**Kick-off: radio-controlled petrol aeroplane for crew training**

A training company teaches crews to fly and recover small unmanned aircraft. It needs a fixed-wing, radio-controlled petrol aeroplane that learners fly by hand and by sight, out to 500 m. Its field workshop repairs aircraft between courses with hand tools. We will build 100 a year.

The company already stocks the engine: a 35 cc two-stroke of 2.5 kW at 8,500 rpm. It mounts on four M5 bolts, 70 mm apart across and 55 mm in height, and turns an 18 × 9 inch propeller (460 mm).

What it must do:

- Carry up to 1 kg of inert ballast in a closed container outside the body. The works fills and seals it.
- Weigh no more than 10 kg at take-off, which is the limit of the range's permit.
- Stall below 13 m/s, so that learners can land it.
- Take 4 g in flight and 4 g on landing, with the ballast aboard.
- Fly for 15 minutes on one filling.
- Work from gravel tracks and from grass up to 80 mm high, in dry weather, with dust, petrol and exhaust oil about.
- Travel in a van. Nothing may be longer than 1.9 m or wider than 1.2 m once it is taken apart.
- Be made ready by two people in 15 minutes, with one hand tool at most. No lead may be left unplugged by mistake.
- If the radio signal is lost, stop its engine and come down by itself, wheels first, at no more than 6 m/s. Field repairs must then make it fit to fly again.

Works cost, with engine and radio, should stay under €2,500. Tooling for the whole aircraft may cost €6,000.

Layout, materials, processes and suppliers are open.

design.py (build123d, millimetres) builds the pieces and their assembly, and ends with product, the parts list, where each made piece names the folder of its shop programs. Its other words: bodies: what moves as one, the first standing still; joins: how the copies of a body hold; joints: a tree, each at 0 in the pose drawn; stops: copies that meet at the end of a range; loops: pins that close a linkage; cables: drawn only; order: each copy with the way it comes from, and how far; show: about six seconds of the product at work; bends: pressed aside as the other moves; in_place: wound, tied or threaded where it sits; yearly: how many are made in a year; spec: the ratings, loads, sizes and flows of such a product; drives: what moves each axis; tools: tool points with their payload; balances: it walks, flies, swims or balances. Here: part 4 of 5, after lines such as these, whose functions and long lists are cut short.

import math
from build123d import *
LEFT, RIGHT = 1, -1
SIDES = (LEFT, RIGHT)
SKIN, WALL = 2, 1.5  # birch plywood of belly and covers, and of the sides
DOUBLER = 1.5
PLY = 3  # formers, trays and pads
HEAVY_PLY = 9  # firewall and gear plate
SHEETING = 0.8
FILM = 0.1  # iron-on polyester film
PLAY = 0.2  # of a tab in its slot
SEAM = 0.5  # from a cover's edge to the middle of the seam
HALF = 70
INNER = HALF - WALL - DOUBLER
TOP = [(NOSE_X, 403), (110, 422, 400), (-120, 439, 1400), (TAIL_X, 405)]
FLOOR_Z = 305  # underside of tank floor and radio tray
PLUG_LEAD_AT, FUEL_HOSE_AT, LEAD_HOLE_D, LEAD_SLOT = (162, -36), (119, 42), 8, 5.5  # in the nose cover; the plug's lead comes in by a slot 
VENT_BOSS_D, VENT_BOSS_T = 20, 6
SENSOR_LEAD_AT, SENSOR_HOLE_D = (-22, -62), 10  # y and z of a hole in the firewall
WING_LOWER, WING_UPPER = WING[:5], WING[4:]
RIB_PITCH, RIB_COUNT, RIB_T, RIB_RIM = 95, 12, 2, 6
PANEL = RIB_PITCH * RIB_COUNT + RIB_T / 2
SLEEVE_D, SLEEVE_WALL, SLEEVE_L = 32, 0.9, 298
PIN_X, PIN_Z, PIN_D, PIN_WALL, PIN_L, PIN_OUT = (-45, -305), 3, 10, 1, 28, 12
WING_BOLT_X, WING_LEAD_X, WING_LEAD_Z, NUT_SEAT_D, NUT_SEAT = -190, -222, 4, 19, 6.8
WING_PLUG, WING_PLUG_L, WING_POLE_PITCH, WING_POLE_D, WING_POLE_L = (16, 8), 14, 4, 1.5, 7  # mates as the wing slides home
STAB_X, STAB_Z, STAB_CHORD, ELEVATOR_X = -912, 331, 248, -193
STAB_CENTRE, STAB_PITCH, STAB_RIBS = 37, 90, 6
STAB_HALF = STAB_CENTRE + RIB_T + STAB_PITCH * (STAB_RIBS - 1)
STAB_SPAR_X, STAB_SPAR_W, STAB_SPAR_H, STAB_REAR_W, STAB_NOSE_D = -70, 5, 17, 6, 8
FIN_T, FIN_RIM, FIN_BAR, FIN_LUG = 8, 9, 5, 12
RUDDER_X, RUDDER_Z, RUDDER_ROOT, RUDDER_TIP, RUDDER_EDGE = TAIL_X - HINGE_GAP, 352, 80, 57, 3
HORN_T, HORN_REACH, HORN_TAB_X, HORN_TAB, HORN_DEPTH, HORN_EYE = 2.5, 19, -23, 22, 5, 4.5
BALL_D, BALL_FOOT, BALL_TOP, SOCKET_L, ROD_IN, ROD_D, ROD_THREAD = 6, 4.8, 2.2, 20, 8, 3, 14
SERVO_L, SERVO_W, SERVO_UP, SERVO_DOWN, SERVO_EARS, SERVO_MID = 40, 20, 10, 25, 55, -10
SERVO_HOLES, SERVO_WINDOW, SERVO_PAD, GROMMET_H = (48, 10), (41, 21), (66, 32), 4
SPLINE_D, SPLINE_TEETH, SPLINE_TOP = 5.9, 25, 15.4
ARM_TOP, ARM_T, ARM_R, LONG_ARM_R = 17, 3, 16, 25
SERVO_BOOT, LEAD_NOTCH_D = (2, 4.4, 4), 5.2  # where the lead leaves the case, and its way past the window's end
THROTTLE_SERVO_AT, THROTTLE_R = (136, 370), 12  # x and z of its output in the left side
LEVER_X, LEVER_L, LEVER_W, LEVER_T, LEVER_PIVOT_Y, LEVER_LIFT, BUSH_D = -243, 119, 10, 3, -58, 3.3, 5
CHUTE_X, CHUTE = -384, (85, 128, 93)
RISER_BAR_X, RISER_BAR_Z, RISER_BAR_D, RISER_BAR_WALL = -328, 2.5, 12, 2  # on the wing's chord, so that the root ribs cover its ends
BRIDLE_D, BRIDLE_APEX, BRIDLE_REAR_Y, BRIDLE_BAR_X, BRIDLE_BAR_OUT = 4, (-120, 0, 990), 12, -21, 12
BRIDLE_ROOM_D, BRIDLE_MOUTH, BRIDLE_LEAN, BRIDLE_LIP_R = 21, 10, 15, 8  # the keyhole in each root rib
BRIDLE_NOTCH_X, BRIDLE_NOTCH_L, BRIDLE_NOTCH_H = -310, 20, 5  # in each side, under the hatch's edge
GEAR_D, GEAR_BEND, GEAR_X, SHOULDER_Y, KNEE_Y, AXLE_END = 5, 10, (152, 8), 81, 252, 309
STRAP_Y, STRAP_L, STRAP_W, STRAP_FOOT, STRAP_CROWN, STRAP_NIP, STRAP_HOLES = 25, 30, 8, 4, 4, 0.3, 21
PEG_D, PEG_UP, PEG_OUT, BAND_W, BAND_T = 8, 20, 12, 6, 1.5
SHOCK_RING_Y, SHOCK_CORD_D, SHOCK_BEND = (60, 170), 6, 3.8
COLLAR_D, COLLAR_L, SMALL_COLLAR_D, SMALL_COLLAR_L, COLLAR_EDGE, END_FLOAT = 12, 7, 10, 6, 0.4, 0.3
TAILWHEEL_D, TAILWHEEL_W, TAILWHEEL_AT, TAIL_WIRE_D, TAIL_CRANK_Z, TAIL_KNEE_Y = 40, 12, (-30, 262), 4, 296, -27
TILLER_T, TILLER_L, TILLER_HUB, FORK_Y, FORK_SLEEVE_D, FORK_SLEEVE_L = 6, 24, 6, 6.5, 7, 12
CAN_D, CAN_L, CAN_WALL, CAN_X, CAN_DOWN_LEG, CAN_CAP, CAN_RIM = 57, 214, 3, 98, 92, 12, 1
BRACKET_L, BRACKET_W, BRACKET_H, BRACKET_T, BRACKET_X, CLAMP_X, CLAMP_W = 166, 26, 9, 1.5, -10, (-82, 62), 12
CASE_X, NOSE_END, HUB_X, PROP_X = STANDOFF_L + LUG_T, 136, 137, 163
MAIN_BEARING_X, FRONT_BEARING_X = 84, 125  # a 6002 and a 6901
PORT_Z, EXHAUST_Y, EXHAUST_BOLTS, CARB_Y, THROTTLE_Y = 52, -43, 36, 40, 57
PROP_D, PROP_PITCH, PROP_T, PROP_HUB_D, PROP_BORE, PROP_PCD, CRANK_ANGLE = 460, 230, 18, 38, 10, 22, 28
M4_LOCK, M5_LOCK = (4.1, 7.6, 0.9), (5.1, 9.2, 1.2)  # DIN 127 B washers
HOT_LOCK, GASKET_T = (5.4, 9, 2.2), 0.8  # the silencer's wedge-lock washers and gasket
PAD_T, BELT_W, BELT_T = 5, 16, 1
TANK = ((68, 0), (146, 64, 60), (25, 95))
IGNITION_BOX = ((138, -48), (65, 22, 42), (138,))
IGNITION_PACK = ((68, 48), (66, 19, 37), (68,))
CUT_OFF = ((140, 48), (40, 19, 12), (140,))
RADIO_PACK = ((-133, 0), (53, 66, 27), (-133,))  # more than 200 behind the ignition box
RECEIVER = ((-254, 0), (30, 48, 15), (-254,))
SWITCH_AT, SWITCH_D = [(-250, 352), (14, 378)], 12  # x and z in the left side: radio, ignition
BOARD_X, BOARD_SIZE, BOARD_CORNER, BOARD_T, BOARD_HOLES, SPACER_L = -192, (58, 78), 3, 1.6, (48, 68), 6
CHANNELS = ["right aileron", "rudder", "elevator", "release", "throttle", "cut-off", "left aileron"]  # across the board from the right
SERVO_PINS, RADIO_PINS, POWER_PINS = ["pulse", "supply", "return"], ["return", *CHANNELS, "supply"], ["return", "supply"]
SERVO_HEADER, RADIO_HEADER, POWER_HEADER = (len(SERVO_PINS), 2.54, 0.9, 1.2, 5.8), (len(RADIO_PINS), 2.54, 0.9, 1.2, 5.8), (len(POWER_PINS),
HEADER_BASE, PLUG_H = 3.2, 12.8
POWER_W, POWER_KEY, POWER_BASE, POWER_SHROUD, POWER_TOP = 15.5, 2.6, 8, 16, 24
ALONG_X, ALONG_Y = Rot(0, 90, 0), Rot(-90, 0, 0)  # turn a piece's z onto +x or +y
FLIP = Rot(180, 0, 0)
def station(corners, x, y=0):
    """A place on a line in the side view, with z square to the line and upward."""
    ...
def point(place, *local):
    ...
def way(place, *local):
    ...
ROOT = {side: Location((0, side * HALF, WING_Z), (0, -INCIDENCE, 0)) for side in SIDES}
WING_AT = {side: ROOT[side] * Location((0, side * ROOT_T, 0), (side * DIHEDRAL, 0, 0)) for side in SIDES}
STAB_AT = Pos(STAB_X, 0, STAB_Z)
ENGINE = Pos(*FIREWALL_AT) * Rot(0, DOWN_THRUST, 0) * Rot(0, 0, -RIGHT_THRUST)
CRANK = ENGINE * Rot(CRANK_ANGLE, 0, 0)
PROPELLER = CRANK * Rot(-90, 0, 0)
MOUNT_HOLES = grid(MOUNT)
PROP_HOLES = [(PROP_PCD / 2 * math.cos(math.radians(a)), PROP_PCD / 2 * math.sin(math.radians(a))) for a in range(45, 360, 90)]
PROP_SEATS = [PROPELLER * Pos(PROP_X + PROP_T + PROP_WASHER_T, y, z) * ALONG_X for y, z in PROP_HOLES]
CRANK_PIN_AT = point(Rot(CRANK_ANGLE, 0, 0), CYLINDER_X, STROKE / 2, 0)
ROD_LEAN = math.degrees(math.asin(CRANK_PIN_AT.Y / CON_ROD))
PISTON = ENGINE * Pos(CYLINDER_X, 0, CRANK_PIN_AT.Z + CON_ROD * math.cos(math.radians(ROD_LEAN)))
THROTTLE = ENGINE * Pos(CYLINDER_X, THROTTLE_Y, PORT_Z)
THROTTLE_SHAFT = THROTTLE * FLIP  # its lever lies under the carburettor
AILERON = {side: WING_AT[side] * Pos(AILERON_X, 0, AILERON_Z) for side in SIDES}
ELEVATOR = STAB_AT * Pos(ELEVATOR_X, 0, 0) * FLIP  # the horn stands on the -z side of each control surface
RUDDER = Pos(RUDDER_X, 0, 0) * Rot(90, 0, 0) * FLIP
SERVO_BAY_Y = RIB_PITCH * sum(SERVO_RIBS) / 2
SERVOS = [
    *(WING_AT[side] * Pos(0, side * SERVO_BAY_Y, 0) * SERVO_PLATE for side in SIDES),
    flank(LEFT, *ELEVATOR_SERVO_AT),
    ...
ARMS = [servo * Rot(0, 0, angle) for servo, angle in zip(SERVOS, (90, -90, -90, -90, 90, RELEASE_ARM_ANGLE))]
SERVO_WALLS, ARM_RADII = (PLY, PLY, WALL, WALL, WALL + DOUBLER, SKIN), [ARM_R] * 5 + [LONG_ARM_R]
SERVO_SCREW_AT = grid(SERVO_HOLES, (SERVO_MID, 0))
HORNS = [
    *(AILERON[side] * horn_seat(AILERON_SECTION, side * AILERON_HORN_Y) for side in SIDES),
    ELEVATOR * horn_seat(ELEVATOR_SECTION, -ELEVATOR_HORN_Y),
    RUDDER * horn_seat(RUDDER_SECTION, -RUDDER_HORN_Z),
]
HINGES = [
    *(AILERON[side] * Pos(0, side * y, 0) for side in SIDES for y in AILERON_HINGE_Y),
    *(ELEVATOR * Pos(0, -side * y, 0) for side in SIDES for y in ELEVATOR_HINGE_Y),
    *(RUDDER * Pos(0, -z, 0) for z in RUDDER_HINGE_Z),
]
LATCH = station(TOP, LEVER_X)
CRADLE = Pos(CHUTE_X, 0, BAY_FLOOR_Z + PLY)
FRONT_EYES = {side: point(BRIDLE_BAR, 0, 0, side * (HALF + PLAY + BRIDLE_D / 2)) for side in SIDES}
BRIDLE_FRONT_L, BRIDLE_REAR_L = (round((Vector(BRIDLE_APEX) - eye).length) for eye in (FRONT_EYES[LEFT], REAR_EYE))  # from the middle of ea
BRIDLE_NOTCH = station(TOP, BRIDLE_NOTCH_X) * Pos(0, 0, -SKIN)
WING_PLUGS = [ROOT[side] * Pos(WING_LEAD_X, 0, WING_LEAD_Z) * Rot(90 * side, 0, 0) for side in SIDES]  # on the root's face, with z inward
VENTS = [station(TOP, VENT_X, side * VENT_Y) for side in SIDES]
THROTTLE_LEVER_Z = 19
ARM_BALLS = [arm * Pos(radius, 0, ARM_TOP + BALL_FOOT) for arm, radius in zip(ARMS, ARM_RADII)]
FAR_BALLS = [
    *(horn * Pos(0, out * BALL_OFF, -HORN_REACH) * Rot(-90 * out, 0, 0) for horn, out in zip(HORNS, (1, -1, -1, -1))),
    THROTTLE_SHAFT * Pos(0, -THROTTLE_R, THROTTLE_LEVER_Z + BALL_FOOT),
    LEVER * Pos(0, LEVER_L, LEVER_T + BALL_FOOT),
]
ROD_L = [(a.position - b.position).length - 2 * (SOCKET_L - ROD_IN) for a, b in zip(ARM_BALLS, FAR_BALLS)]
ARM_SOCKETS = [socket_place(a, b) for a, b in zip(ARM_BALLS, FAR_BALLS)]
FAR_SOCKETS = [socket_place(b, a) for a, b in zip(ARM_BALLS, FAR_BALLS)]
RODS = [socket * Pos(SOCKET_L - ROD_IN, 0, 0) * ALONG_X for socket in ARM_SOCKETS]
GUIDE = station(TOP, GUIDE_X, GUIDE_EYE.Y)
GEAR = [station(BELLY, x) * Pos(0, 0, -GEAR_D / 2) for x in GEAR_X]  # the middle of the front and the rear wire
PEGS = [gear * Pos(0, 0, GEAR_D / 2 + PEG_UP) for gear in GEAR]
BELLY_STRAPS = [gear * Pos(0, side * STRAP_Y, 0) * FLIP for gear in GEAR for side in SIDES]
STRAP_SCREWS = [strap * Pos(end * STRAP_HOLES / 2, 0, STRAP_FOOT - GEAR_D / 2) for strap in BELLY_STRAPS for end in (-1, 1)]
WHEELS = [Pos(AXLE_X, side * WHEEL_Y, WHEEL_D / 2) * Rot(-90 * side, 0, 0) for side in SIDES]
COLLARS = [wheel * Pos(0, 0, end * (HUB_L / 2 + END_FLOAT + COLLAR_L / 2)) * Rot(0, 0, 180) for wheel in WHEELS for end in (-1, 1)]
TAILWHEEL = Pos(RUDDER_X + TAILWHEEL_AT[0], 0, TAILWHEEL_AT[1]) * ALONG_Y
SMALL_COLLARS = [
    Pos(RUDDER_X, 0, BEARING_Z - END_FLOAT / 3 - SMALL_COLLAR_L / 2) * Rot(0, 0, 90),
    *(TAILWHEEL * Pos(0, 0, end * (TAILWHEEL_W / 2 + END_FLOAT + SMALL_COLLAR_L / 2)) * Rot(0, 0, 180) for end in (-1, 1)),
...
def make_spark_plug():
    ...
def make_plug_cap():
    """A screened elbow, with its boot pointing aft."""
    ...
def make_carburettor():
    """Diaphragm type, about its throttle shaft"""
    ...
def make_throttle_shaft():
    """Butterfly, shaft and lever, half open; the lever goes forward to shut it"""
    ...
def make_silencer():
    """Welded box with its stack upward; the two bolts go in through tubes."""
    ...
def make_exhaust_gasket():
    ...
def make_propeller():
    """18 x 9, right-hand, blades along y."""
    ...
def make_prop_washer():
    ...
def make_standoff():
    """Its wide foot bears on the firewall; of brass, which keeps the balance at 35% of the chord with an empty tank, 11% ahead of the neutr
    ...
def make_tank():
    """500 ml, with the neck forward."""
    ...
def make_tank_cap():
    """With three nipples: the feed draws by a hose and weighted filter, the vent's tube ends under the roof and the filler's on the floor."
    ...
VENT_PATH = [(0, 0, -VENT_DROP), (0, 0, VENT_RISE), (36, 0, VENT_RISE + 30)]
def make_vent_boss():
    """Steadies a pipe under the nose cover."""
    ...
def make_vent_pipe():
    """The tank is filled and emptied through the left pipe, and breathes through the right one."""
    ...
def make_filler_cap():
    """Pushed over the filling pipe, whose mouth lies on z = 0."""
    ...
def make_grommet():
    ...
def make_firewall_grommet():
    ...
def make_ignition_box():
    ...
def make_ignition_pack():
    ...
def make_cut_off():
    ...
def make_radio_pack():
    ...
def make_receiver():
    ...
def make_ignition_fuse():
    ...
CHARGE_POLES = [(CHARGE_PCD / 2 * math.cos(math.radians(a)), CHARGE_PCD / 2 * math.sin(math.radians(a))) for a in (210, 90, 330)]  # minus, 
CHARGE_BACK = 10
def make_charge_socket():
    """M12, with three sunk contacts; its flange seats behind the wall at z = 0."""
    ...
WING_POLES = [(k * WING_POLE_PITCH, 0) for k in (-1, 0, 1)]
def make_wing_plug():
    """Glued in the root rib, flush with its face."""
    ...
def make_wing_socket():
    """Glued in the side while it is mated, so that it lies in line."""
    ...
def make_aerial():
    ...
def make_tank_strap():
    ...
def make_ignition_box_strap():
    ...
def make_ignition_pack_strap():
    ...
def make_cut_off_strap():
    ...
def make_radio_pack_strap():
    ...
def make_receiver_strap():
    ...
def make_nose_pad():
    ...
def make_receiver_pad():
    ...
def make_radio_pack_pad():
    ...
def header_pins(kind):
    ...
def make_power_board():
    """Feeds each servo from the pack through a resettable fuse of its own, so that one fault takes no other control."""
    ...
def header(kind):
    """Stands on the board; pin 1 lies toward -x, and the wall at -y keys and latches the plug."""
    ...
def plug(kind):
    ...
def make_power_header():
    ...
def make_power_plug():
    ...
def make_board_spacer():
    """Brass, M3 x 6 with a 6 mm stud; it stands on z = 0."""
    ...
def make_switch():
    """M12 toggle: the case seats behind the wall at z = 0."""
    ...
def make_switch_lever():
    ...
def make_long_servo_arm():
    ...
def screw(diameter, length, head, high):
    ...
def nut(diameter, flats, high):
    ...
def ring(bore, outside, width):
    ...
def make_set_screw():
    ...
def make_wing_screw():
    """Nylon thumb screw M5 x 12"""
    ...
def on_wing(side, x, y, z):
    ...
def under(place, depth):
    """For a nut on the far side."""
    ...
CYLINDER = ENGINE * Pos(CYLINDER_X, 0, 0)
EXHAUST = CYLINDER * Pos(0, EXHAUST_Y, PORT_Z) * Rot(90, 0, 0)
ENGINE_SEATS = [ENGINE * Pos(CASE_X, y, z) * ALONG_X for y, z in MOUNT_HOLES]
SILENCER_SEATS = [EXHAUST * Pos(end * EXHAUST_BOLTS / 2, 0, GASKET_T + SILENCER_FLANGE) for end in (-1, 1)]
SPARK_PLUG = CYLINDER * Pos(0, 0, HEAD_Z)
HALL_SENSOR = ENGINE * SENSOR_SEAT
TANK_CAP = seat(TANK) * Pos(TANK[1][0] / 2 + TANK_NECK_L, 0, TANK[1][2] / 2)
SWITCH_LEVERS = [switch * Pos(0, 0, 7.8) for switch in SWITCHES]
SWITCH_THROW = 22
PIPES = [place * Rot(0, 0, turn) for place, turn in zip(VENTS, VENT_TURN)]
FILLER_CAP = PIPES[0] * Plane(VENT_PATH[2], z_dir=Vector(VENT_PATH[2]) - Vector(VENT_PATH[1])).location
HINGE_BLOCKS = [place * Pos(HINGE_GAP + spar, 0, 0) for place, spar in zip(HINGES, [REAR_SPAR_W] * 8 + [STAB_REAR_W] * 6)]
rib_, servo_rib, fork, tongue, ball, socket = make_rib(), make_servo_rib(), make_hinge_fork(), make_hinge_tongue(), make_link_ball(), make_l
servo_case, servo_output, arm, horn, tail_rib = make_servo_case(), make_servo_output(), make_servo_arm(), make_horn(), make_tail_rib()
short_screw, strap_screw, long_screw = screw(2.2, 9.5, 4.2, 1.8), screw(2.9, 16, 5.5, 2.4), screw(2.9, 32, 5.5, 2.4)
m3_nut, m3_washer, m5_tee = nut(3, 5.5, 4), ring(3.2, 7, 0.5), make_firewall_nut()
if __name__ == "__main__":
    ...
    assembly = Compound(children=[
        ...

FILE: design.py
        *[place * make_wing_plug() for place in WING_PLUGS],  # Wing plug
        *[place * make_wing_socket() for place in WING_PLUGS],  # Wing socket
        *[ROOT[side] * Pos(x, side * (PIN_L / 2 - PIN_OUT), PIN_Z) * ALONG_Y * make_wing_pin() for side in SIDES for x in PIN_X],  # Wing pin
        *[ROOT[side] * Pos(WING_BOLT_X, side * NUT_SEAT, 0) * Rot(-90 * side, 0, 0) * m5_tee for side in SIDES],  # Wing nut
        *[ROOT[side] * Pos(WING_BOLT_X, side * (INNER - HALF), 0) * Rot(90 * side, 0, 0) * make_wing_screw() for side in SIDES],  # Wing screw
        AILERON[LEFT] * Pos(0, AILERON_MID, 0) * make_left_aileron(),  # Left aileron-1
        AILERON[RIGHT] * Pos(0, -AILERON_MID, 0) * make_right_aileron(),  # Right aileron-1
        STAB_AT * Pos(STAB_SPAR_X, 0, 0) * make_tail_spar(),  # Tail spar-1
        STAB_AT * Pos(ELEVATOR_X, 0, 0) * make_tail_rear_spar(),  # Tail rear spar-1
        STAB_AT * Pos(STAB_NOSE_X, 0, 0) * ALONG_Y * make_tail_leading_edge(),  # Tail leading edge-1
        *[STAB_AT * Pos(0, y, 0) * tail_rib for y in STAB_RIB_Y],  # Tail rib
        *[place * make_tail_centre_rib() for place in CENTRE_RIBS],  # Tail centre rib
        *[STAB_AT * turn * make_tail_sheeting() for turn in (Location(), FLIP)],  # Tail sheeting
        *[STAB_AT * Pos(0, side * (STAB_HALF + STAB_CENTRE) / 2, 0) * make_tail_film() for side in SIDES],  # Tail film
        *[STAB_AT * turn * Pos(0, STAB_HALF, 0) * make_tail_tip() for turn in (Location(), FLIP)],  # Tail tip
        ELEVATOR * Pos(0, -ELEVATOR_MID, 0) * make_left_elevator(),  # Left elevator-1
        ELEVATOR * Pos(0, ELEVATOR_MID, 0) * make_right_elevator(),  # Right elevator-1
        ELEVATOR * make_elevator_wire(),  # Elevator wire-1
        FIN_AT * make_fin(),  # Fin-1
        *[FIN_AT * Pos(0, side * (FIN_T + FILM) / 2, 0) * make_fin_film() for side in SIDES],  # Fin film
        FIN_AT * make_dorsal_strake(),  # Dorsal strake-1
        RUDDER * Pos(0, -RUDDER_MID, 0) * make_rudder(),  # Rudder-1
        *[place * fork for place in HINGES],  # Hinge fork
        *[place * tongue for place in HINGES],  # Hinge tongue
        *[place * make_hinge_block() for place in HINGE_BLOCKS],  # Hinge block
        *[place * horn for place in HORNS],  # Horn
        *[place * servo_case for place in SERVOS],  # Servo case
        *[place * servo_output for place in ARMS],  # Servo output
        *[place * arm for place in ARMS[:5]],  # Servo arm
        ARMS[5] * make_long_servo_arm(),  # Long servo arm-1
        *[place * Pos(0, 0, ARM_TOP) * screw(3, 6, 5.6, 2.4) for place in ARMS],  # Arm screw
        *[place * Pos(x, y, GROMMET_H) * short_screw for place in SERVOS for x, y in SERVO_SCREW_AT],  # Servo screw
        *[place * ball for place in ARM_BALLS + FAR_BALLS],  # Link ball
        *[place * socket for place in ARM_SOCKETS + FAR_SOCKETS],  # Link socket
        *[place * Pos(0, 0, BALL_TOP) * screw(2, 10, 3.8, 2) for place in ARM_BALLS + FAR_BALLS[4:]],  # Ball screw
        *[place * Pos(0, 0, BALL_TOP) * screw(2, 12, 3.8, 2) for place in FAR_BALLS[:4]],  # Horn screw
        *[under(place, BALL_FOOT + HORN_T) * nut(2, 4, 2.2) for place in FAR_BALLS[:4]],  # Horn nut
        *[place * Pos(SOCKET_L, 0, 0) * ALONG_X * nut(3, 5.5, 1.5) for place in ARM_SOCKETS + FAR_SOCKETS],  # Rod nut
        *[place * make_aileron_rod() for place in RODS[:2]],  # Aileron rod
        RODS[2] * make_elevator_rod(),  # Elevator rod-1
        RODS[3] * make_rudder_rod(),  # Rudder rod-1
        RODS[4] * make_throttle_rod(),  # Throttle rod-1
        RODS[5] * make_release_rod(),  # Release rod-1
        GUIDE * make_rod_guide(),  # Rod guide-1
        Pos(GEAR[0].position) * make_front_leg(),  # Front leg-1
        Pos(GEAR[1].position) * make_rear_leg(),  # Rear leg-1
        *[leg(side) * make_binding() for side in SIDES],  # Binding
        Pos(SLING_EYE.X, SLING_EYE.Y - SLING_L[LEFT] / 2, SLING_EYE.Z) * make_left_sling(),  # Left sling-1
        Pos(SLING_EYE.X, SLING_L[RIGHT] / 2 - SLING_EYE.Y, SLING_EYE.Z) * make_right_sling(),  # Right sling-1
        Pos(SLING_EYE.X, sum(SHOCK_RING_Y) / 2, SLING_EYE.Z) * make_shock_ring(),  # Shock ring-1
        *[place * make_gear_strap() for place in BELLY_STRAPS + LEG_STRAPS],  # Gear strap
        *[place * strap_screw for place in STRAP_SCREWS],  # Strap screw
        *[place * ALONG_Y * make_gear_peg() for place in PEGS],  # Gear peg
        *[place * Pos(0, side * (HALF + BAND_W / 2 + SEAM), 0) * make_gear_band() for place in GEAR for side in SIDES],  # Gear band
        *[place * make_wheel_hub() for place in WHEELS],  # Wheel hub
        *[place * make_tyre() for place in WHEELS],  # Tyre
        *[place * make_collar() for place in COLLARS],  # Collar
        *[place * make_small_collar() for place in SMALL_COLLARS],  # Small collar
        *[place * ALONG_X * Pos(0, 0, GEAR_D / 2 + 4) * make_set_screw() for place in COLLARS],  # Set screw
        *[place * ALONG_X * Pos(0, 0, tip_ + 4) * make_set_screw() for place, tip_ in zip(SMALL_COLLARS, (FLAT_Y, TAIL_WIRE_D / 2, TAIL_WIRE_D / 2))],  # Set screw
        TILLER * TILLER_SET * Pos(0, 0, FLAT_Y + 4 - TILLER_HUB) * make_set_screw(),  # Set screw
        Pos(RUDDER_X, 0, RUDDER_Z) * make_tailwheel_leg(),  # Tailwheel leg-1
        BEARING_AT * make_tailwheel_bearing(),  # Tailwheel bearing-1
        TILLER * make_tiller(),  # Tiller-1
        *[TILLER * place * FLIP * screw(3, 20, 5.6, 2.4) for place in FORK_PINS],  # Fork pin
        *[TILLER * place * Pos(0, 0, TILLER_T) * ring(3, FORK_SLEEVE_D, FORK_SLEEVE_L) for place in FORK_PINS],  # Fork sleeve
        *[place * long_screw for place in BEARING_SCREWS],  # Tail screw
        TAILWHEEL * make_tail_hub(),  # Tail hub-1
        TAILWHEEL * make_tail_tyre(),  # Tail tyre-1
        BRACKET * make_canister_bracket(),  # Canister bracket-1
        *[place * screw(3, 10, 5.6, 2.4) for place in LEG_BOLTS],  # Bracket screw
        *[under(place, BRACKET_T + STRAP_FOOT) * m3_nut for place in LEG_BOLTS],  # Bracket nut
        CANISTER * make_canister_tube(),  # Canister tube-1
        *[CANISTER * turn * Pos(0, 0, CAN_L / 2 - CAN_RIM) * make_canister_cap() for turn in (Location(), FLIP)],  # Canister cap
        *[BRACKET * Pos(x - BRACKET_X, 0, 0) * make_canister_clamp() for x in CLAMP_X],  # Canister clamp
        *[ENGINE * Pos(-HEAVY_PLY, y, z) * Rot(0, -90, 0) * m5_tee for y, z in MOUNT_HOLES],  # Firewall nut
        *[ENGINE * Pos(0, y, z) * ALONG_X * make_standoff() for y, z in MOUNT_HOLES],  # Standoff
        *[place * ring(*M5_LOCK) for place in ENGINE_SEATS],  # Engine washer
        *[place * Pos(0, 0, M5_LOCK[2]) * screw(5, 50, 8.5, 5) for place in ENGINE_SEATS],  # Engine bolt
        ENGINE * make_backplate(),  # Backplate-1
        ENGINE * make_crankcase(),  # Crankcase-1
        CYLINDER * make_cylinder(),  # Cylinder-1
        CRANK * make_crankshaft(),  # Crankshaft-1
        PROPELLER * make_prop_hub(),  # Prop hub-1
        ENGINE * Pos(MAIN_BEARING_X, 0, 0) * ALONG_X * ring(20.5, 32, 9),  # Main bearing outer ring-1
        ENGINE * Pos(MAIN_BEARING_X, 0, 0) * ALONG_X * ring(15, 20.4, 9),  # Main bearing inner ring-1
        ENGINE * Pos(FRONT_BEARING_X, 0, 0) * ALONG_X * ring(15.9, 24, 6),  # Front bearing outer ring-1
        ENGINE * Pos(FRONT_BEARING_X, 0, 0) * ALONG_X * ring(12, 15.8, 6),  # Front bearing inner ring-1
        ENGINE * Pos(NOSE_END - 2.5, 0, 0) * ALONG_X * make_shaft_seal(),  # Shaft seal-1
        ENGINE * Pos(CRANK_PIN_AT) * Rot(ROD_LEAN, 0, 0) * make_con_rod(),  # Con rod-1
        PISTON * make_piston(),  # Piston-1
        SPARK_PLUG * make_spark_plug(),  # Spark plug-1
        SPARK_PLUG * make_plug_cap(),  # Plug cap-1
        HALL_SENSOR * make_hall_sensor(),  # Hall sensor-1
        THROTTLE * make_carburettor(),  # Carburettor-1
        THROTTLE_SHAFT * make_throttle_shaft(),  # Throttle shaft-1
        EXHAUST * make_exhaust_gasket(),  # Exhaust gasket-1
        ENGINE * Pos(0, -GASKET_T, 0) * make_silencer(),  # Silencer-1
        *[place * ring(*HOT_LOCK) for place in SILENCER_SEATS],  # Silencer washer
        *[place * Pos(0, 0, HOT_LOCK[2]) * screw(5, 16, 8.5, 5) for place in SILENCER_SEATS],  # Silencer bolt
        PROPELLER * Pos(PROP_X + PROP_T / 2, 0, 0) * make_propeller(),  # Propeller-1
        PROPELLER * Pos(PROP_X + PROP_T, 0, 0) * make_prop_washer(),  # Prop washer-1
        *[place * ring(*M4_LOCK) for place in PROP_SEATS],  # Prop lock washer
        *[place * Pos(0, 0, M4_LOCK[2]) * screw(4, 30, 7, 4) for place in PROP_SEATS],  # Prop bolt
        Pos(0, 0, FLOOR_Z + PLY) * make_nose_pad(),  # Nose pad-1
        seat(TANK) * make_tank(),  # Tank-1
        TANK_CAP * make_tank_cap(),  # Tank cap-1
        *[Pos(x, TANK[0][1], SEAT_Z) * make_tank_strap() for x in TANK[2]],  # Tank strap
        *[place * make_vent_pipe() for place in PIPES],  # Vent pipe
        *[place * Pos(0, 0, -SKIN - VENT_BOSS_T) * make_vent_boss() for place in VENTS],  # Vent boss
        ENGINE * Pos(0, *SENSOR_LEAD_AT) * ALONG_X * make_firewall_grommet(),  # Firewall grommet-1
        FILLER_CAP * make_filler_cap(),  # Filler cap-1
        *[station(TOP, *at) * make_grommet() for at in (PLUG_LEAD_AT, FUEL_HOSE_AT)],  # Grommet
        seat(IGNITION_BOX) * make_ignition_box(),  # Ignition box-1
        seat(IGNITION_BOX) * make_ignition_box_strap(),  # Ignition box strap-1
        seat(IGNITION_PACK) * make_ignition_pack(),  # Ignition pack-1
        seat(IGNITION_PACK) * make_ignition_pack_strap(),  # Ignition pack strap-1
        seat(CUT_OFF) * make_cut_off(),  # Cut-off-1
        seat(CUT_OFF) * make_cut_off_strap(),  # Cut-off strap-1
        seat(RADIO_PACK) * Pos(0, 0, -PAD_T) * make_radio_pack_pad(),  # Radio pack pad-1
        seat(RADIO_PACK) * make_radio_pack(),  # Radio pack-1
        seat(RADIO_PACK) * make_radio_pack_strap(),  # Radio pack strap-1
        seat(RECEIVER) * Pos(0, 0, -PAD_T) * make_receiver_pad(),  # Receiver pad-1
        seat(RECEIVER) * make_receiver(),  # Receiver-1
        seat(RECEIVER) * make_receiver_strap(),  # Receiver strap-1
        FUSE_SEAT * make_ignition_fuse(),  # Ignition fuse-1
        *[place * make_charge_socket() for place in CHARGE_SOCKETS],  # Charge socket
        *[place * Pos(0, 0, WALL + DOUBLER) * nut(SWITCH_D, 14, 2.5) for place in CHARGE_SOCKETS],  # Socket nut
        *[place * make_aerial() for place in AERIALS],  # Aerial
        BOARD * make_power_board(),  # Power board-1
        *[place * Pos(0, 0, -SPACER_L) * make_board_spacer() for place in BOARD_BOLTS],  # Board spacer
        *[place * Pos(0, 0, BOARD_T) * screw(3, 5, 5.6, 2.4) for place in BOARD_BOLTS],  # Board screw
        *[under(place, SPACER_L + PLY) * nut(3, 5.5, 2.4) for place in BOARD_BOLTS],  # Board nut
        *[BOARD * place * header(SERVO_HEADER) for place in SERVO_SOCKETS.values()],  # Servo header
        *[BOARD * place * plug(SERVO_HEADER) for place in SERVO_SOCKETS.values()],  # Servo plug
        BOARD * RADIO_SOCKET * header(RADIO_HEADER),  # Radio header-1
        BOARD * RADIO_SOCKET * plug(RADIO_HEADER),  # Radio plug-1
        BOARD * POWER_SOCKET * make_power_header(),  # Power header-1
        BOARD * POWER_SOCKET * make_power_plug(),  # Power plug-1
        *[place * make_switch() for place in SWITCHES],  # Switch
        *[place * Rot(0, -SWITCH_THROW / 2, 0) * make_switch_lever() for place in SWITCH_LEVERS],  # Switch lever
        *[place * Pos(0, 0, WALL + DOUBLER) * nut(SWITCH_D, 14, 2.5) for place in SWITCHES],  # Switch nut
    ])


GREY, SILVER, RED = "#8f9096 paint", "#c6c8d6 paint", "#d4121e paint"
ENGINE_UNIT = "petrol motor, two-stroke, 35 cc, 2.5 kW at 8500 rpm, with diaphragm carburettor"
SERVO_UNIT = "hobby servo standard 40 x 20, 65 g, digital, metal gears, 6 to 8.4 V, 2.3 N m, 3.9 A stalled"


def made(material, finish, *names, **words):
    return {name: {"folder": name.lower().replace(" ", "_"), "material": material, "finish": finish, **words} for name in names}


def bought(unit, material, finish, grams, *threads, **words):
    return {"bought": unit, "material": material, "finish": finish, "grams": grams, **({"threads": list(threads)} if threads else {}), **words}


def thread(diameter, pitch, start, end, male=False):
    return {"male": male, "d": diameter, "pitch": pitch, "from": list(start), "to": list(end)}


def rod_threads(length):
    return [thread(ROD_D, 0.5, (0, 0, 0), (0, 0, ROD_THREAD), True), thread(ROD_D, 0.5, (0, 0, round(length)), (0, 0, round(length) - ROD_THREAD), True)]


def copies(name, *numbers):
    return [f"{name}-{k}" for k in numbers]


def run(name, count, first=1):
    return copies(name, *range(first, first + count))


def own(name, side, count=1):
    """The copies of a piece that belong to one side: the left ones come first."""
    return run(name, count, 1 if side == LEFT else count + 1)


def one(name, side):
    """A piece that has a left and a right hand."""
    return f"{HAND[side].capitalize()} {name}-1"


def joined(how, firsts, seconds):
    return [[a, b, how] for a in ([firsts] if isinstance(firsts, str) else firsts) for b in ([seconds] if isinstance(seconds, str) else seconds)]


def put(names, toward, travel, **words):
    return {"put": [names] if isinstance(names, str) else list(names), "from": list(toward), "travel": travel, **words}


def hinge(name, on, moves, place, axis, span=None, **words):
    return {"name": name, "type": "hinge", "on": on, "moves": moves, "at": list(place.position), "axis": list(way(place, *axis)), **({"range": list(span)} if span else {}), **words}


HAND = {LEFT: "left", RIGHT: "right"}
X, Y, Z = (1, 0, 0), (0, 1, 0), (0, 0, 1)
AFT, STARBOARD, BELOW = (-1, 0, 0), (0, -1, 0), (0, 0, -1)
LINKS = ["left aileron", "right aileron", "elevator", "rudder", "throttle", "release"]
SURFACES = [["Left aileron-1"], ["Right aileron-1"], ["Left elevator-1", "Right elevator-1", "Elevator wire-1"], ["Rudder-1"]]
HINGE_NUMBERS = [range(1, 5), range(5, 9), range(9, 15), range(15, 18)]
LINK_RODS = ["Aileron rod-1", "Aileron rod-2", "Elevator rod-1", "Rudder rod-1", "Throttle rod-1", "Release rod-1"]
ARM_COPIES = [*run("Servo arm", 5), "Long servo arm-1"]
FRONT_FRAMES = ["Firewall-1", "Tank former-1", "Spar former-1", "Bay former-1", "Gear plate-1", "Tank floor-1", "Radio tray-1", "Bay floor-1", *run("Nose rail", 2), "Cover rail-1", "Latch plate-1"]
REAR_FORMERS = ["Hatch former-1", "Boom former-1", "Tail former-1"]
WALLS, DOUBLERS = ["Left side-1", "Right side-1"], ["Left doubler-1", "Right doubler-1"]
ON_LEFT_DOUBLER = ["Aerial-2", "Ignition fuse-1", "Servo pad-5", "Wing socket-1"]
ENGINE_FIXED = ["Crankcase-1", "Backplate-1", "Cylinder-1", "Main bearing outer ring-1", "Front bearing outer ring-1", "Shaft seal-1", "Spark plug-1", "Hall sensor-1", "Carburettor-1"]
ENGINE_TURNING = ["Crankshaft-1", "Prop hub-1", "Main bearing inner ring-1", "Front bearing inner ring-1"]
HEADERS, PLUGS = ([*run(f"Servo {name}", len(CHANNELS)), f"Radio {name}-1", f"Power {name}-1"] for name in ("header", "plug"))
STRAPPED = {"Ignition box": "Tank floor-1", "Ignition pack": "Tank floor-1", "Cut-off": "Tank floor-1", "Radio pack": "Radio tray-1", "Receiver": "Radio tray-1"}


def sleeve_ribs(side):
    return [own(f"{place} sleeve rib", side)[0] for place in ("Inner", "Middle", "Outer")]


def ribs(side):
    return sleeve_ribs(side) + own("Rib", side, len(PLAIN_RIBS)) + own("Servo rib", side, 2)

def wing_joins(side):
    (web,), (sleeve,), (nose,), (edge,) = (own(name, side) for name in ("Spar web", "Wing sleeve", "Nose sheeting", "Leading edge"))
    caps, sheets, root, rear, film = own("Spar cap", side, 2), own("Rear sheeting", side, 2), one("root rib", side), one("rear spar", side), one("wing film", side)
    return [
        *joined("glue", ribs(side), [web, *caps, edge, rear, nose, *sheets]),
        *joined("glue", caps, [web, nose]),
        *joined("glue", root, [web, *caps, rear, nose, sleeve, *own("Wing pin", side, 2), *own("Wing plug", side), *own("Root doubler", side)]),
        *joined("glue", own("Sleeve web", side, 3), [*caps, sleeve]),
        *joined("glue", own("Root doubler", side) + own("Sleeve doubler", side), [web, *caps, sleeve]),
        *joined("glue", own("Sleeve doubler", side), sleeve_ribs(side)[-1]),
        *joined("glue", sleeve, sleeve_ribs(side) + own("Sleeve stop", side)),
        *joined("glue", rear, sheets + own("Trailing edge", side)),
        *joined("glue", film, [nose, *sheets]),  # ironed on, to the ribs too
        *joined("glue", own("Servo plate", side), own("Servo rib", side, 2) + own("Servo pad", side)),
        *joined("glue", one("wing tip", side), own("Rib", side, len(PLAIN_RIBS))[-1]),
        *joined("press", root, own("Wing nut", side)),
        *joined("glue", rear, own("Hinge fork", side, 4) + own("Hinge block", side, 4)),
        *joined("glue", one("aileron", side), own("Hinge tongue", side, 4) + own("Horn", side)),
    ]


def servo_steps(k):
    out = way(SERVOS[k], *Z)
    return [
        put([f"Servo case-{k + 1}", f"Servo output-{k + 1}"], out, 40),
        put(run("Servo screw", 4, 4 * k + 1), out, 15),
        put(ARM_COPIES[k], out, 10),
        put(f"Arm screw-{k + 1}", out, 10),
    ]


def link_group(k):
    along = way(RODS[k], *Z)
    return {"group": f"{LINKS[k]} link", "steps": [
        put(LINK_RODS[k], Z, 10),
        put(f"Rod nut-{k + 1}", -along, 15),
        put(f"Rod nut-{k + 7}", along, 15),
        put([f"Link socket-{k + 1}", f"Link ball-{k + 1}"], -along, 15),
        put([f"Link socket-{k + 7}", f"Link ball-{k + 7}"], along, 15),
    ]}


def link_steps(k):
    near, far = way(ARM_BALLS[k], *Z), way(FAR_BALLS[k], *Z)
    steps = [put(f"@{LINKS[k]} link", (near + far).normalized(), 15), put(f"Ball screw-{k + 1}", near, 15)]
    if k < 4:
        return [*steps, put(f"Horn screw-{k + 1}", far, 15), put(f"Horn nut-{k + 1}", -far, 5)]
    return [*steps, put(f"Ball screw-{k + 3}", far, 15)]


def wing_steps(side):
    k, at = SIDES.index(side), WING_AT[side]
    up, forward, out, inboard = way(at, *Z), way(at, *X), way(at, 0, side, 0), (0, -side, 0)
    (lower_cap, upper_cap), (lower_sheet, upper_sheet) = own("Spar cap", side, 2), own("Rear sheeting", side, 2)
    return [
        {"group": f"{HAND[side]} root", "steps": [put(one("root rib", side), Z, 10), put(own("Wing nut", side), (0, side, 0), 12), put(own("Wing pin", side, 2) + own("Wing plug", side), inboard, 25)]},
        {"group": f"{HAND[side]} aileron", "steps": [put(one("aileron", side), Z, 10), put(own("Horn", side), way(HORNS[k], *BELOW), 15)]},
        {"group": f"{HAND[side]} wing", "steps": [
            put(own("Spar web", side), Z, 10),
            put(ribs(side), up, 70),
            put(lower_cap, -up, 20),
            put(upper_cap, up, 20),
            put(own("Leading edge", side), forward, 20),
            put(one("rear spar", side), -forward, 20),
            put(own("Hinge block", side, 4), up, 30),
            put(own("Servo plate", side), way(SERVOS[k], *Z), 20),
            put(own("Servo pad", side), way(SERVOS[k], *BELOW), 40),
            put(own("Root doubler", side) + own("Sleeve doubler", side), -forward, 20),
            put(own("Sleeve web", side, 3), up, 70),
            put(own("Wing sleeve", side), inboard, SLEEVE_L + 10),
            put(own("Sleeve stop", side), Z, 70),
            put(f"@{HAND[side]} root", inboard, 30),
            put(own("Nose sheeting", side), forward, 140),  # the aileron's lead is laid through the ribs before this
            put(lower_sheet, -up, 20),
            put(upper_sheet, up, 20),
            put(one("wing film", side), out, PANEL + 10),  # wrapped round and shrunk, not slid on
            put(own("Trailing edge", side), -forward, 20),
            put(one("wing tip", side), out, 20),
            put(own("Hinge fork", side, 4) + own("Hinge tongue", side, 4), -forward, 30),
            put(f"@{HAND[side]} aileron", -forward, 30),
            *servo_steps(k),
            *link_steps(k),
        ]},
    ]


def lead(diameter, finish, start, via, end):
    """A cable on the airframe, from a (point, way out) through points to another (point, way out)."""
    stops = [Vector(*at) for at in (start[0], *via, end[0])]
    ways = [Vector(*start[1]), *((b - a).normalized() + (c - b).normalized() for a, b, c in zip(stops, stops[1:], stops[2:])), -Vector(*end[1])]
    return {"d": diameter, "finish": finish, "through": [["airframe", list(at), list(toward.normalized())] for at, toward in zip(stops, ways)]}


def poles(socket_, kind, top=HEADER_BASE + PLUG_H):
    """Where the leads leave a plug on the board, from pin 1."""
    return [(point(BOARD * socket_, x, y, top), Z) for x, y in header_pins(kind)]


def outlet(item, toward, x=0, y=0, z=6):
    """Where a lead leaves the top, the front or the back of a strapped unit."""
    length, _, high = item[1]
    return point(seat(item), x + toward[0] * length / 2, y, high if toward == Z else z), toward


def side_by_side(at, toward):
    """Where three cores enter a unit."""
    toward = Vector(*toward)
    return [(at + shift - toward * shift.dot(toward), toward) for shift in CORE_SHIFTS]


def servo_outlet(k):
    return side_by_side(point(SERVOS[k], SERVO_MID + SERVO_L / 2 + SERVO_BOOT[0], 0, 5 - SERVO_DOWN), way(SERVOS[k], *X))


def terminal(k, x):
    return point(SWITCHES[k], x, 0, -28), STARBOARD


def foot(place, size, end=-1, y=0):
    """Where a lead leaves an end of a unit on a doubler."""
    return point(place, end * size[0] / 2, y, size[2] / 2), way(place, end, 0, 0)


def three_core(starts, via, ends):
    """Each core is coloured for the pin that it leaves."""
    return [lead(CORE_D, CORES[pin], start, [Vector(*stop) + shift for stop in via], end) for pin, start, shift, end in zip(SERVO_PINS, starts, CORE_SHIFTS, ends)]


def servo_lead(channel, via, ends):
    return three_core(poles(SERVO_SOCKETS[channel], SERVO_HEADER), via, ends)


def charge_lead(k, pack, x, y, via):
    """From the top of a pack to its socket."""
    return [
        lead(CORE_D, finish, outlet(pack, Z, x - 2 * n, y), [(via[0] - 2 * n, *via[1:])], (point(CHARGE_SOCKETS[k], *cup, -CHARGE_BACK), STARBOARD))
        for n, finish, cup in zip((-1, 0, 1), (MINUS, "white plastic", PLUS), CHARGE_POLES)
    ]


def nipple(y, z):
    return point(TANK_CAP, 12, y, z), X


def pipe_foot(k):
    return point(VENTS[k], *VENT_PATH[0]), way(VENTS[k], *BELOW)


def through_cover(at):
    """Below, in and above a grommet."""
    return [point(station(TOP, *at), 0, 0, z) for z in (-12, -1, 10)]


def aileron_lead(side):
    """From the board to the socket in the side, and from the wing's plug through the ribs."""
    k = SIDES.index(side)
    inner, outer = ([(point(WING_PLUGS[k], x, y, end * WING_PLUG_L), way(WING_PLUGS[k], 0, 0, end)) for x, y in WING_POLES] for end in (1, -1))
    bays = [(WING_LEAD_X - 6, RIB_PITCH), (-240, SERVO_BAY_Y - 80), (-246, SERVO_BAY_Y - 46), (-270, SERVO_BAY_Y - 25), (-280, SERVO_BAY_Y - 10)]
    return [
        *servo_lead(LINKS[k], [(-202, side * 26, 366), (-216, side * 36, 391)], inner),
        *three_core(outer, [point(on_wing(side, x, y, WING_LEAD_Z)) for x, y in bays], servo_outlet(k)),
    ]


def tail_lead(side):
    """Under the parachute's floor, along one wall, and round under its servo."""
    k = 2 + SIDES.index(side)
    wall = [(-218, side * 14, 356), (-285, side * 32, 336), (-335, side * 38, 315), (-440, side * 42, 313), (-570, side * 44, 330), (-735, side * 28, 345), (-902, side * 12, 357)]
    loop = [point(SERVOS[k], x, side * down, 5 - SERVO_DOWN) for x, down in ((-30, 21), (12, 21), (23, 10))]
    return servo_lead(LINKS[k], wall + loop, servo_outlet(k))


def front_bridle_leg(side):
    """Stowed: out of the root rib, aft in the corner between wing and side, outside the latch and its rod, and in under the hatch's edge."""
    up = way(ROOT[side] * Rot(0, -BRIDLE_LEAN, 0), *Z)
    corner = [point(ROOT[side] * station(WING_UPPER, x), 0, side * (PLAY + BRIDLE_D / 2), 3) for x in (-35, -60, -105)]
    inward = ((32, HALF + 2.5, 0), (14, HALF + 3, 0), (0, HALF - 1, 0), (-16, 58, -1), (-36, 46, -3))
    notch = [point(BRIDLE_NOTCH, x, side * y, z - BRIDLE_NOTCH_H / 2) for x, y, z in inward]
    return lead(BRIDLE_D, BRIDLE, (FRONT_EYES[side] + up * RISER_BAR_D / 2, up), corner + notch, (point(CHUTE_TOP, 12, side * 40, 0), (1, 0, 1)))


CORE_D, PLUS, MINUS, FUEL_HOSE = 1.2, "red plastic", "black plastic", "#d8b020 rubber"
CORES, CORE_SHIFTS = {"pulse": "orange plastic", "supply": PLUS, "return": "brown plastic"}, [Vector(0, CORE_D, CORE_D) * k for k in (-1, 0, 1)]
RIBBON = [CORES["return"], *(f"{colour} plastic" for colour in ("orange", "yellow", "green", "blue", "purple", "grey", "white")), CORES["supply"]]
POWER_POLES = dict(zip(POWER_PINS, poles(POWER_SOCKET, POWER_HEADER, POWER_TOP)))
CHUTE_TOP, BRIDLE = CRADLE * Pos(0, 0, SHEETING + CHUTE[2]), "#8f9096 fabric"
THRUST, DECK_UP = way(ENGINE, *X), way(LATCH, *Z)
SERVO_TORQUE, SERVO_SPEED = 2.3, 500  # N m at stall, degrees a second
LEVERS = [*((point(ball) - point(axis)).cross(way(axis, *Y)).length for ball, axis in zip(FAR_BALLS, [*AILERON.values(), ELEVATOR, RUDDER])), THROTTLE_R, LEVER_L]
LINK_RATIO = [lever / arm_ for lever, arm_ in zip(LEVERS, ARM_RADII)]

product = {
    "name": "Radio-controlled petrol aircraft, 2.57 m span",
    "yearly": 100,
    "pieces": {
        **made("plywood", GREY, "Left side", "Right side", "Belly", "Nose cover", "Wing cover", "Latch deck", "Hatch", "Rear deck", "Fin", "Firewall", "Tank floor"),
        **made("plywood", "plywood", "Left doubler", "Right doubler", "Tank former", "Spar former", "Bay former", "Hatch former", "Boom former", "Tail former"),
        **made("plywood", "plywood", "Gear plate", "Radio tray", "Latch plate", "Servo pad", "Servo plate", "Spar web", "Sleeve stop", "Vent boss"),
        **made("plywood", "plywood", "Left saddle", "Right saddle", "Bay floor", "Cradle", "Sleeve web", "Root doubler", "Sleeve doubler"),
        **made("plywood", "plywood", "Rib", "Servo rib", "Inner sleeve rib", "Middle sleeve rib", "Outer sleeve rib", "Tail rib", "Tail centre rib", "Rear sheeting"),
        **made("plywood", SILVER, "Left root rib", "Right root rib", "Nose sheeting", "Tail sheeting"),
        **made("spruce", "spruce", "Left corner strip", "Right corner strip", "Top longeron", "Bottom longeron", "Nose rail", "Cover rail", "Spar cap", "Tail spar"),
        **made("spruce", "spruce", "Hinge batten", "Hatch stringer"),
        **made("spruce", GREY, "Tail post"),
        **made("cedar", "cedar", "Leading edge", "Tail leading edge", "Hinge block"),
        **made("cedar", SILVER, "Left rear spar", "Right rear spar", "Left aileron", "Right aileron", "Tail rear spar", "Left elevator", "Right elevator"),
        **made("cedar", "#55555a paint", "Rudder"),
        **made("beech", "#4a4340 paint", "Gear peg"),
        **made("foam", SILVER, "Trailing edge"),
        **made("foam", GREY, "Dorsal strake"),
        **made("foam", RED, "Left wing tip", "Right wing tip", "Tail tip"),
        **made("foam", "dark grey foam", "Nose pad", "Receiver pad", "Radio pack pad"),
        **made("foam", "#b8a48c foam", "Hatch buffer"),
        **made("rubber NBR", "white rubber", "Rod guide"),
        **made("stainless spring steel 301", "stainless steel", "Kick spring", flexible=True),
        **made("PET", "#c6c8d6 plastic", "Left wing film", "Right wing film", "Tail film", flexible=True),
        **made("PET", "#8f9096 plastic", "Fin film", flexible=True),
        **made("phenolic laminate", "brown plastic", "Wing sleeve", "Centre sleeve"),
        **made("phenolic laminate", "black plastic", "Horn", "Hatch tongue"),
        **made("acetal (POM)", "#5a5a5e plastic", "Lever keeper"),
        **made("acetal (POM)", "black plastic", "Tailwheel bearing"),
        **made("aluminium 6061-T6", "aluminium", "Wing joiner", "Wing pin", "Canister cap", "Gear strap", "Riser bar", "Bridle bar", "Bridle cap"),
        **made("aluminium 6061-T6", "#6d625e paint", "Latch lever", threads=[thread(2, 0.4, (0, LEVER_L, 0), (0, LEVER_L, LEVER_T))]),
        **made("aluminium 6061-T6", "aluminium", "Tiller", threads=[
            thread(3, 0.5, point(TILLER_SET), point(TILLER_SET, 0, 0, -4)), *(thread(3, 0.5, point(pin), point(pin, 0, 0, TILLER_T)) for pin in FORK_PINS),
        ]),
        **made("aluminium 6061-T6", "#a8483c paint", "Canister tube"),
        **made("aluminium 5052-H32", "aluminium", "Canister bracket"),
        **made("brass C360", "brass", "Lever bush", "Standoff"),
        **made("brass C360", "brass", "Collar", threads=[thread(3, 0.5, (COLLAR_D / 2, 0, 0), (GEAR_D / 2, 0, 0))]),
        **made("brass C360", "brass", "Small collar", threads=[thread(3, 0.5, (SMALL_COLLAR_D / 2, 0, 0), (TAIL_WIRE_D / 2, 0, 0))]),
        **made("copper", "copper", "Vent pipe"),
        **made("spring steel", "blackened steel", "Front leg", "Rear leg", "Tailwheel leg", "Elevator wire"),
        **made("stainless steel 304", "stainless steel", "Aileron rod", threads=rod_threads(ROD_L[0])),
        **made("stainless steel 304", "stainless steel", "Elevator rod", threads=rod_threads(ROD_L[2])),
        **made("stainless steel 304", "stainless steel", "Rudder rod", threads=rod_threads(ROD_L[3])),
        **made("FR4", "green", "Power board"),
        "Throttle rod": bought("pushrod of glass-fibre tube 4 x 1, with M3 ends", "glass fibre", "white plastic", 4, *rod_threads(ROD_L[4])),
        "Release rod": bought("pushrod of carbon-fibre tube 4 x 1, with M3 ends", "carbon fibre", "black plastic", 8, *rod_threads(ROD_L[5])),
        "Parachute": bought(
            f"annular recovery parachute 1.9 m for 10 kg at 5 m/s, packed, with pilot chute, riser and bridle of sheathed aramid {BRIDLE_D} mm, two front legs {BRIDLE_FRONT_L} long and a rear leg {BRIDLE_REAR_L} long",
            "fabric", "orange fabric", 268,
        ),
        "Crankcase": bought(ENGINE_UNIT, "aluminium A380", "aluminium", 275),
        "Backplate": bought(ENGINE_UNIT, "aluminium A380", "aluminium", 90),
        "Cylinder": bought(ENGINE_UNIT, "aluminium A380", "aluminium", 360, *(thread(5, 0.8, (end * EXHAUST_BOLTS / 2, EXHAUST_Y, PORT_Z), (end * EXHAUST_BOLTS / 2, EXHAUST_Y + 15, PORT_Z)) for end in (-1, 1))),
        "Crankshaft": bought(ENGINE_UNIT, "alloy steel 42CrMo4", "steel", 175),
        "Prop hub": bought(ENGINE_UNIT, "aluminium 7075-T6", "aluminium", 45, *(thread(4, 0.7, (PROP_X, y, z), (PROP_X - 12, y, z)) for y, z in PROP_HOLES)),
        "Main bearing outer ring": bought(ENGINE_UNIT, "bearing steel 100Cr6", "steel", 20),
        "Main bearing inner ring": bought(ENGINE_UNIT, "bearing steel 100Cr6", "steel", 10),
        "Front bearing outer ring": bought(ENGINE_UNIT, "bearing steel 100Cr6", "steel", 7),
        "Front bearing inner ring": bought(ENGINE_UNIT, "bearing steel 100Cr6", "steel", 4),
        "Shaft seal": bought(ENGINE_UNIT, "rubber FKM", "black rubber", 2),
        "Con rod": bought(ENGINE_UNIT, "case-hardening steel 16MnCr5", "steel", 38),
        "Piston": bought(ENGINE_UNIT, "aluminium A380", "aluminium", 48),
        "Spark plug": bought(ENGINE_UNIT, "steel C45", "nickel plated", 15),
        "Hall sensor": bought(ENGINE_UNIT, "PA6-GF30", "black plastic", 4),
        "Carburettor": bought(ENGINE_UNIT, "aluminium A380", "aluminium", 80),
        "Throttle shaft": bought(ENGINE_UNIT, "brass C360", "brass", 8, thread(2, 0.4, (0, -THROTTLE_R, THROTTLE_LEVER_Z), (0, -THROTTLE_R, THROTTLE_LEVER_Z - 3.5))),
        "Silencer": bought("silencer for a 35 cc two-stroke, welded aluminium", "aluminium 5052-H32", "aluminium", 105),
        "Exhaust gasket": bought("exhaust gasket for a 35 cc two-stroke, soft copper", "copper", "copper", 4.8),
        "Engine washer": bought("spring lock washer M5, DIN 127 B, 5.1 x 9.2 x 1.2", "spring steel", "blackened steel", 0.4),
        "Silencer washer": bought("wedge-lock washer pair M5, stainless, 5.4 x 9 x 2.2", "stainless steel 316", "stainless steel", 0.6),
        "Prop lock washer": bought("spring lock washer M4, DIN 127 B, 4.1 x 7.6 x 0.9", "spring steel", "blackened steel", 0.2),
        "Propeller": bought("propeller 18 x 9, beech, bore 10", "beech", "beech", 70),
        "Prop washer": bought("propeller washer 34 mm, four holes on PCD 22", "aluminium 7075-T6", "aluminium", 8),
        "Plug cap": bought("screened spark plug cap for M10 plugs", "stainless steel 304", "stainless steel", 22),
        "Ignition box": bought("electronic ignition 4.8 to 8.4 V, 0.6 A", "ABS", "#9a9ca0 plastic", 95),
        "Ignition pack": bought("LiFePO4 battery pack 6.6 V 1500 mAh with protection, thermistor, and 3 A fuses in its plus and middle charging leads", "PVC", "blue plastic", 92),
        "Cut-off": bought("optically isolated ignition cut-off 6.6 V 3 A", "ABS", "black plastic", 14),
        "Radio pack": bought("LiFePO4 battery pack 6.6 V 2500 mAh with protection, thermistor, a 30 A fuse in its plus lead, and 3 A fuses in its plus and middle charging leads", "PVC", "blue plastic", 170),
        "Receiver": bought("programmable radio receiver 2.4 GHz, 7 channels, with a failsafe position and a failsafe delay for each channel", "ABS", "black plastic", 18),
        "Ignition fuse": bought("resettable fuse 3 A 16 V, sleeved, with leads", "PVC", "black plastic", 1),
        "Charge socket": bought("keyed panel socket M12 x 1, 3 female contacts, 5 A", "brass C360", "nickel plated", 6, thread(SWITCH_D, 1, (0, 0, 0.5), (0, 0, 9.5), True)),
        "Wing plug": bought("blind-mating wing connector, 3 poles, 8 A", "PA6-GF30", "green plastic", 2),
        "Wing socket": bought("blind-mating wing connector socket, 3 poles, 8 A", "PA6-GF30", "green plastic", 2),
        "Aerial": bought("self-adhesive dipole aerial 2.4 GHz with coaxial lead", "brass C260", "black plastic", 1.5),
        "Tank": bought("fuel tank 500 ml with cap, fittings and weighted filter", "HDPE", "white plastic", 55),
        "Tank cap": bought("fuel tank 500 ml with cap, fittings and weighted filter", "aluminium 6061-T6", "#b02020 paint", 25),
        "Filler cap": bought("push-on cap for a 4 mm pipe, fuel-proof", "rubber NBR", "black rubber", 0.3, flexible=True),
        "Grommet": bought("split rubber grommet for an 8 mm hole, 8 x 5, 2 mm panel", "rubber NBR", "black rubber", 0.5, flexible=True),
        "Firewall grommet": bought("split rubber grommet for a 10 mm hole, 10 x 2.5, 9 mm panel", "rubber NBR", "black rubber", 1.4, flexible=True),
        **{f"{name} strap": bought("hook-and-loop strap 16 mm", "fabric", "black fabric", 3) for name in ("Tank", *STRAPPED)},
        "Switch": bought("toggle switch M12, on-off, 30 A at 12 V DC", "brass C360", "nickel plated", 20, thread(SWITCH_D, 1, (0, 0, 0.5), (0, 0, 12), True)),
        "Switch lever": bought("toggle switch M12, on-off, 30 A at 12 V DC", "brass C360", "chrome", 5),
        **{name: bought("panel nut M12 x 1", "brass C360", "nickel plated", 1.2, thread(SWITCH_D, 1, (0, 0, 0), (0, 0, 2.5))) for name in ("Switch nut", "Socket nut")},
        "Board spacer": bought("male-female hexagon standoff M3 x 6 + 6, 5.5 across flats, brass", "brass", "brass", 1.41, thread(3, 0.5, (0, 0, -0.75), (0, 0, -6), True), thread(3, 0.5, (0, 0, SPACER_L), (0, 0, 1.5))),
        "Servo header": bought("keyed header KK 254, 3 pins, 4 A", "brass C260", "white plastic", 0.4),
        "Servo plug": bought("keyed crimp plug KK 254, 3 poles, 4 A", "PA6", "black plastic", 0.5),
        "Radio header": bought("keyed header KK 254, 9 pins, 4 A", "brass C260", "white plastic", 1.1),
        "Radio plug": bought("keyed crimp plug KK 254, 9 poles, 4 A", "PA6", "white plastic", 1.4),
        "Power header": bought("keyed header XT60, 2 pins, 30 A", "brass C260", "yellow plastic", 3.4),
        "Power plug": bought("keyed plug XT60, 2 poles, 30 A", "PA6", "yellow plastic", 3.3),
        "Servo case": bought(SERVO_UNIT, "PA6-GF30", "black plastic", 63),
        "Servo output": bought(SERVO_UNIT, "steel C45", "steel", 2, thread(3, 0.5, (0, 0, SPLINE_TOP), (0, 0, SPLINE_TOP - 6))),
        **{name: bought(f"servo arm, 25 teeth, {radius} mm", "aluminium 6061-T6", "black paint", grams, thread(2, 0.4, (radius, 0, ARM_TOP), (radius, 0, ARM_TOP - ARM_T)))
           for name, radius, grams in (("Servo arm", ARM_R, 1.5), ("Long servo arm", LONG_ARM_R, 2))},
        "Link ball": bought("ball link M3, bore 2", "brass C360", "brass", 0.8),
        "Link socket": bought("ball link M3, bore 2", "PA6", "black plastic", 0.5, thread(ROD_D, 0.5, (SOCKET_L, 0, 0), (SOCKET_L - ROD_IN - 2, 0, 0))),
        "Hinge fork": bought("barbed hinge point 4 x 48, nylon with steel pin", "PA6", "white plastic", 0.35),
        "Hinge tongue": bought("barbed hinge point 4 x 48, nylon with steel pin", "PA6", "white plastic", 0.3),
        "Deck leaf": bought("piano hinge 24 x 0.6, 112 long, brass", "brass C260", "brass", 10),
        "Hatch leaf": bought("piano hinge 24 x 0.6, 112 long, brass", "brass C260", "brass", 7),
        "Wheel hub": bought("model aircraft wheel 100 x 30 on two sealed ball bearings, bore 5", "PA6", "#8a8078 plastic", 42),
        "Tyre": bought("model aircraft wheel 100 x 30 on two sealed ball bearings, bore 5", "rubber", "black rubber", 85),
        "Tail hub": bought("model aircraft wheel 40 x 12 on two sealed ball bearings, bore 4", "PA6", "#8a8078 plastic", 6),
        "Tail tyre": bought("model aircraft wheel 40 x 12 on two sealed ball bearings, bore 4", "rubber", "black rubber", 6),
        "Binding": bought("copper binding wire 0.5 mm", "copper", "black paint", 5),
        "Gear band": bought("rubber band 6 x 1.5", "rubber", "#8a7a68 rubber", 0.8, flexible=True),
        "Left sling": bought("wire rope 1.5 mm, 7 x 7, 1.3 kN, with two swaged eyes, 83 long", "stainless steel 304", "blackened steel", 1.8),
        "Right sling": bought("wire rope 1.5 mm, 7 x 7, 1.3 kN, with two swaged eyes, 313 long", "stainless steel 304", "blackened steel", 4),
        "Shock ring": bought("shock ring of 6 mm rubber cord, 2 N/mm, 5 shorter than it is fitted", "rubber CR", "black rubber", 8.5, flexible=True),
        "Fork sleeve": bought("rubber tube 7 x 3, cut to 12", "rubber NBR", "black rubber", 0.5, flexible=True),
        "Canister clamp": bought("ratchet band clamp 12 mm, nylon", "PA6", "#c9a08c plastic", 3, flexible=True),
        "Wing screw": bought("thumb screw M5 x 12, nylon", "PA6", "black plastic", 2.5, thread(5, 0.8, (0, 0, 0), (0, 0, -12), True)),
        **{name: bought(f"tee nut M{d} x 8, four prongs, steel", "mild steel", "zinc steel", grams, thread(d, pitch, (0, 0, TEE_NUTS[d][2] - 8), (0, 0, TEE_NUTS[d][2])))
           for name, d, pitch, grams in (("Firewall nut", 5, 0.8, 2.7), ("Wing nut", 5, 0.8, 2.7), ("Cover nut", 4, 0.7, 1.9))},
        **{name: {"bought": size} for name, size in {
            "Nose screw": "TAPPING 2.2x9.5", "Servo screw": "TAPPING 2.2x9.5", "Tail screw": "TAPPING 2.9x32", "Strap screw": "TAPPING 2.9x16",
            "Leaf screw": "TAPPING 2.2x9.5", "Cradle screw": "TAPPING 2.2x6.5", "Kick screw": "ISO7045 M2x10", "Kick nut": "ISO10511 M2", "Fork pin": "ISO7045 M3x20",
            "Ball screw": "ISO4762 M2x10", "Horn screw": "ISO4762 M2x12", "Horn nut": "ISO10511 M2", "Rod nut": "ISO4035 M3", "Arm screw": "ISO7045 M3x6", "Set screw": "ISO4026 M3x4",
            "Lever screw": "ISO7045 M3x20", "Lever washer": "ISO7089 M3", "Keeper screw": "ISO7045 M3x14", "Tongue screw": "ISO7045 M3x10",
            "Bracket screw": "ISO7045 M3x10", "Board screw": "ISO7045 M3x5",
            "Latch nut": "ISO10511 M3", "Tongue nut": "ISO10511 M3", "Bracket nut": "ISO10511 M3", "Board nut": "ISO4032 M3",
            "Engine bolt": "ISO4762 M5x50", "Silencer bolt": "ISO4762 M5x16", "Prop bolt": "ISO4762 M4x30",
        }.items()},
        "Cover screw": {"bought": "ISO7380 M4x12", "finish": "blackened steel"},
    },
    "bodies": {
        "airframe": [],
        "propeller": [*ENGINE_TURNING, "Propeller-1", "Prop washer-1", *run("Prop lock washer", 4), *run("Prop bolt", 4)],
        "con rod": ["Con rod-1"],
        "piston": ["Piston-1"],
        **{name: [*SURFACES[k], *copies("Hinge tongue", *HINGE_NUMBERS[k]), *(f"{piece}-{k + 1}" for piece in ("Horn", "Horn screw", "Horn nut")), f"Link ball-{k + 7}"] for k, name in enumerate(LINKS[:3])},
        "rudder": ["Rudder-1", *copies("Hinge tongue", *HINGE_NUMBERS[3]), "Horn-4", "Horn screw-4", "Horn nut-4", "Link ball-10", "Tiller-1", *run("Fork pin", 2), *run("Fork sleeve", 2),
                   "Tailwheel leg-1", *run("Small collar", 3), *run("Set screw", 4, 5)],
        "throttle": ["Throttle shaft-1", "Link ball-11", "Ball screw-7"],
        "release": ["Latch lever-1", "Link ball-12", "Ball screw-8"],
        **{f"{name} servo": [ARM_COPIES[k - 1], *(f"{piece}-{k}" for piece in ("Servo output", "Arm screw", "Link ball", "Ball screw"))] for k, name in enumerate(LINKS, 1)},
        **{f"{name} link": [LINK_RODS[k - 1], *copies("Link socket", k, k + 6), *copies("Rod nut", k, k + 6)] for k, name in enumerate(LINKS, 1)},
        "hatch": ["Hatch-1", "Hatch leaf-1", "Hinge batten-2", *run("Leaf screw", 4, 5), *run("Hatch stringer", 2), "Hatch tongue-1", *run("Tongue screw", 2), *run("Tongue nut", 2)],
        **{f"{HAND[side]} wheel": own("Wheel hub", side) + own("Tyre", side) for side in SIDES},
        "tailwheel": ["Tail hub-1", "Tail tyre-1"],
        "radio switch": ["Switch lever-1"],
        "ignition switch": ["Switch lever-2"],
    },
    # The airframe is glued bare, with epoxy fillets round the firewall, and painted as one; each piece lists its paint
    # Only the tank floor is painted earlier, before its pad goes on, with its glued edges left bare
    # Screws into metal that have no lock nut or lock washer are set with thread locker, which isn't listed
    "joins": [
        *(join for side in SIDES for join in wing_joins(side)),
        *joined("glue", FRONT_FRAMES, DOUBLERS),
        *joined("glue", WALLS, [*REAR_FORMERS, "Tail post-1", "Belly-1", "Rear deck-1", "Latch deck-1", "Centre sleeve-1", "Riser bar-1", "Bridle bar-1", *run("Gear peg", 2), *run("Tail sheeting", 2)]),
        *(join for k, side in enumerate(SIDES) for join in (
            *joined("glue", WALLS[k], [DOUBLERS[k], *own("Top longeron", side), *own("Bottom longeron", side), f"Servo pad-{k + 3}"]),
            *joined("glue", one("saddle", side), [WALLS[k], "Belly-1", *run("Tail sheeting", 2)]),
            *joined("glue", one("corner strip", side), ["Firewall-1", DOUBLERS[k]]),
            *joined("glue", own("Tail rib", side, STAB_RIBS), own("Tail film", side)),
            *joined("glue", own("Tail tip", side), own("Tail rib", side, STAB_RIBS)[-1]),
            *joined("glue", one("elevator", side), ["Elevator wire-1", *run("Hinge tongue", 3, 9 + 3 * k)]),
        )),
        *joined("glue", REAR_FORMERS, run("Top longeron", 2) + run("Bottom longeron", 2)),
        *joined("glue", "Belly-1", ["Gear plate-1", "Tail post-1", *DOUBLERS, *run("Bottom longeron", 2)]),
        *joined("glue", "Rear deck-1", ["Hinge batten-1", "Hatch buffer-1", "Fin-1", "Dorsal strake-1", "Tail post-1", *run("Top longeron", 2)]),
        *joined("glue", "Latch plate-1", "Latch deck-1"),
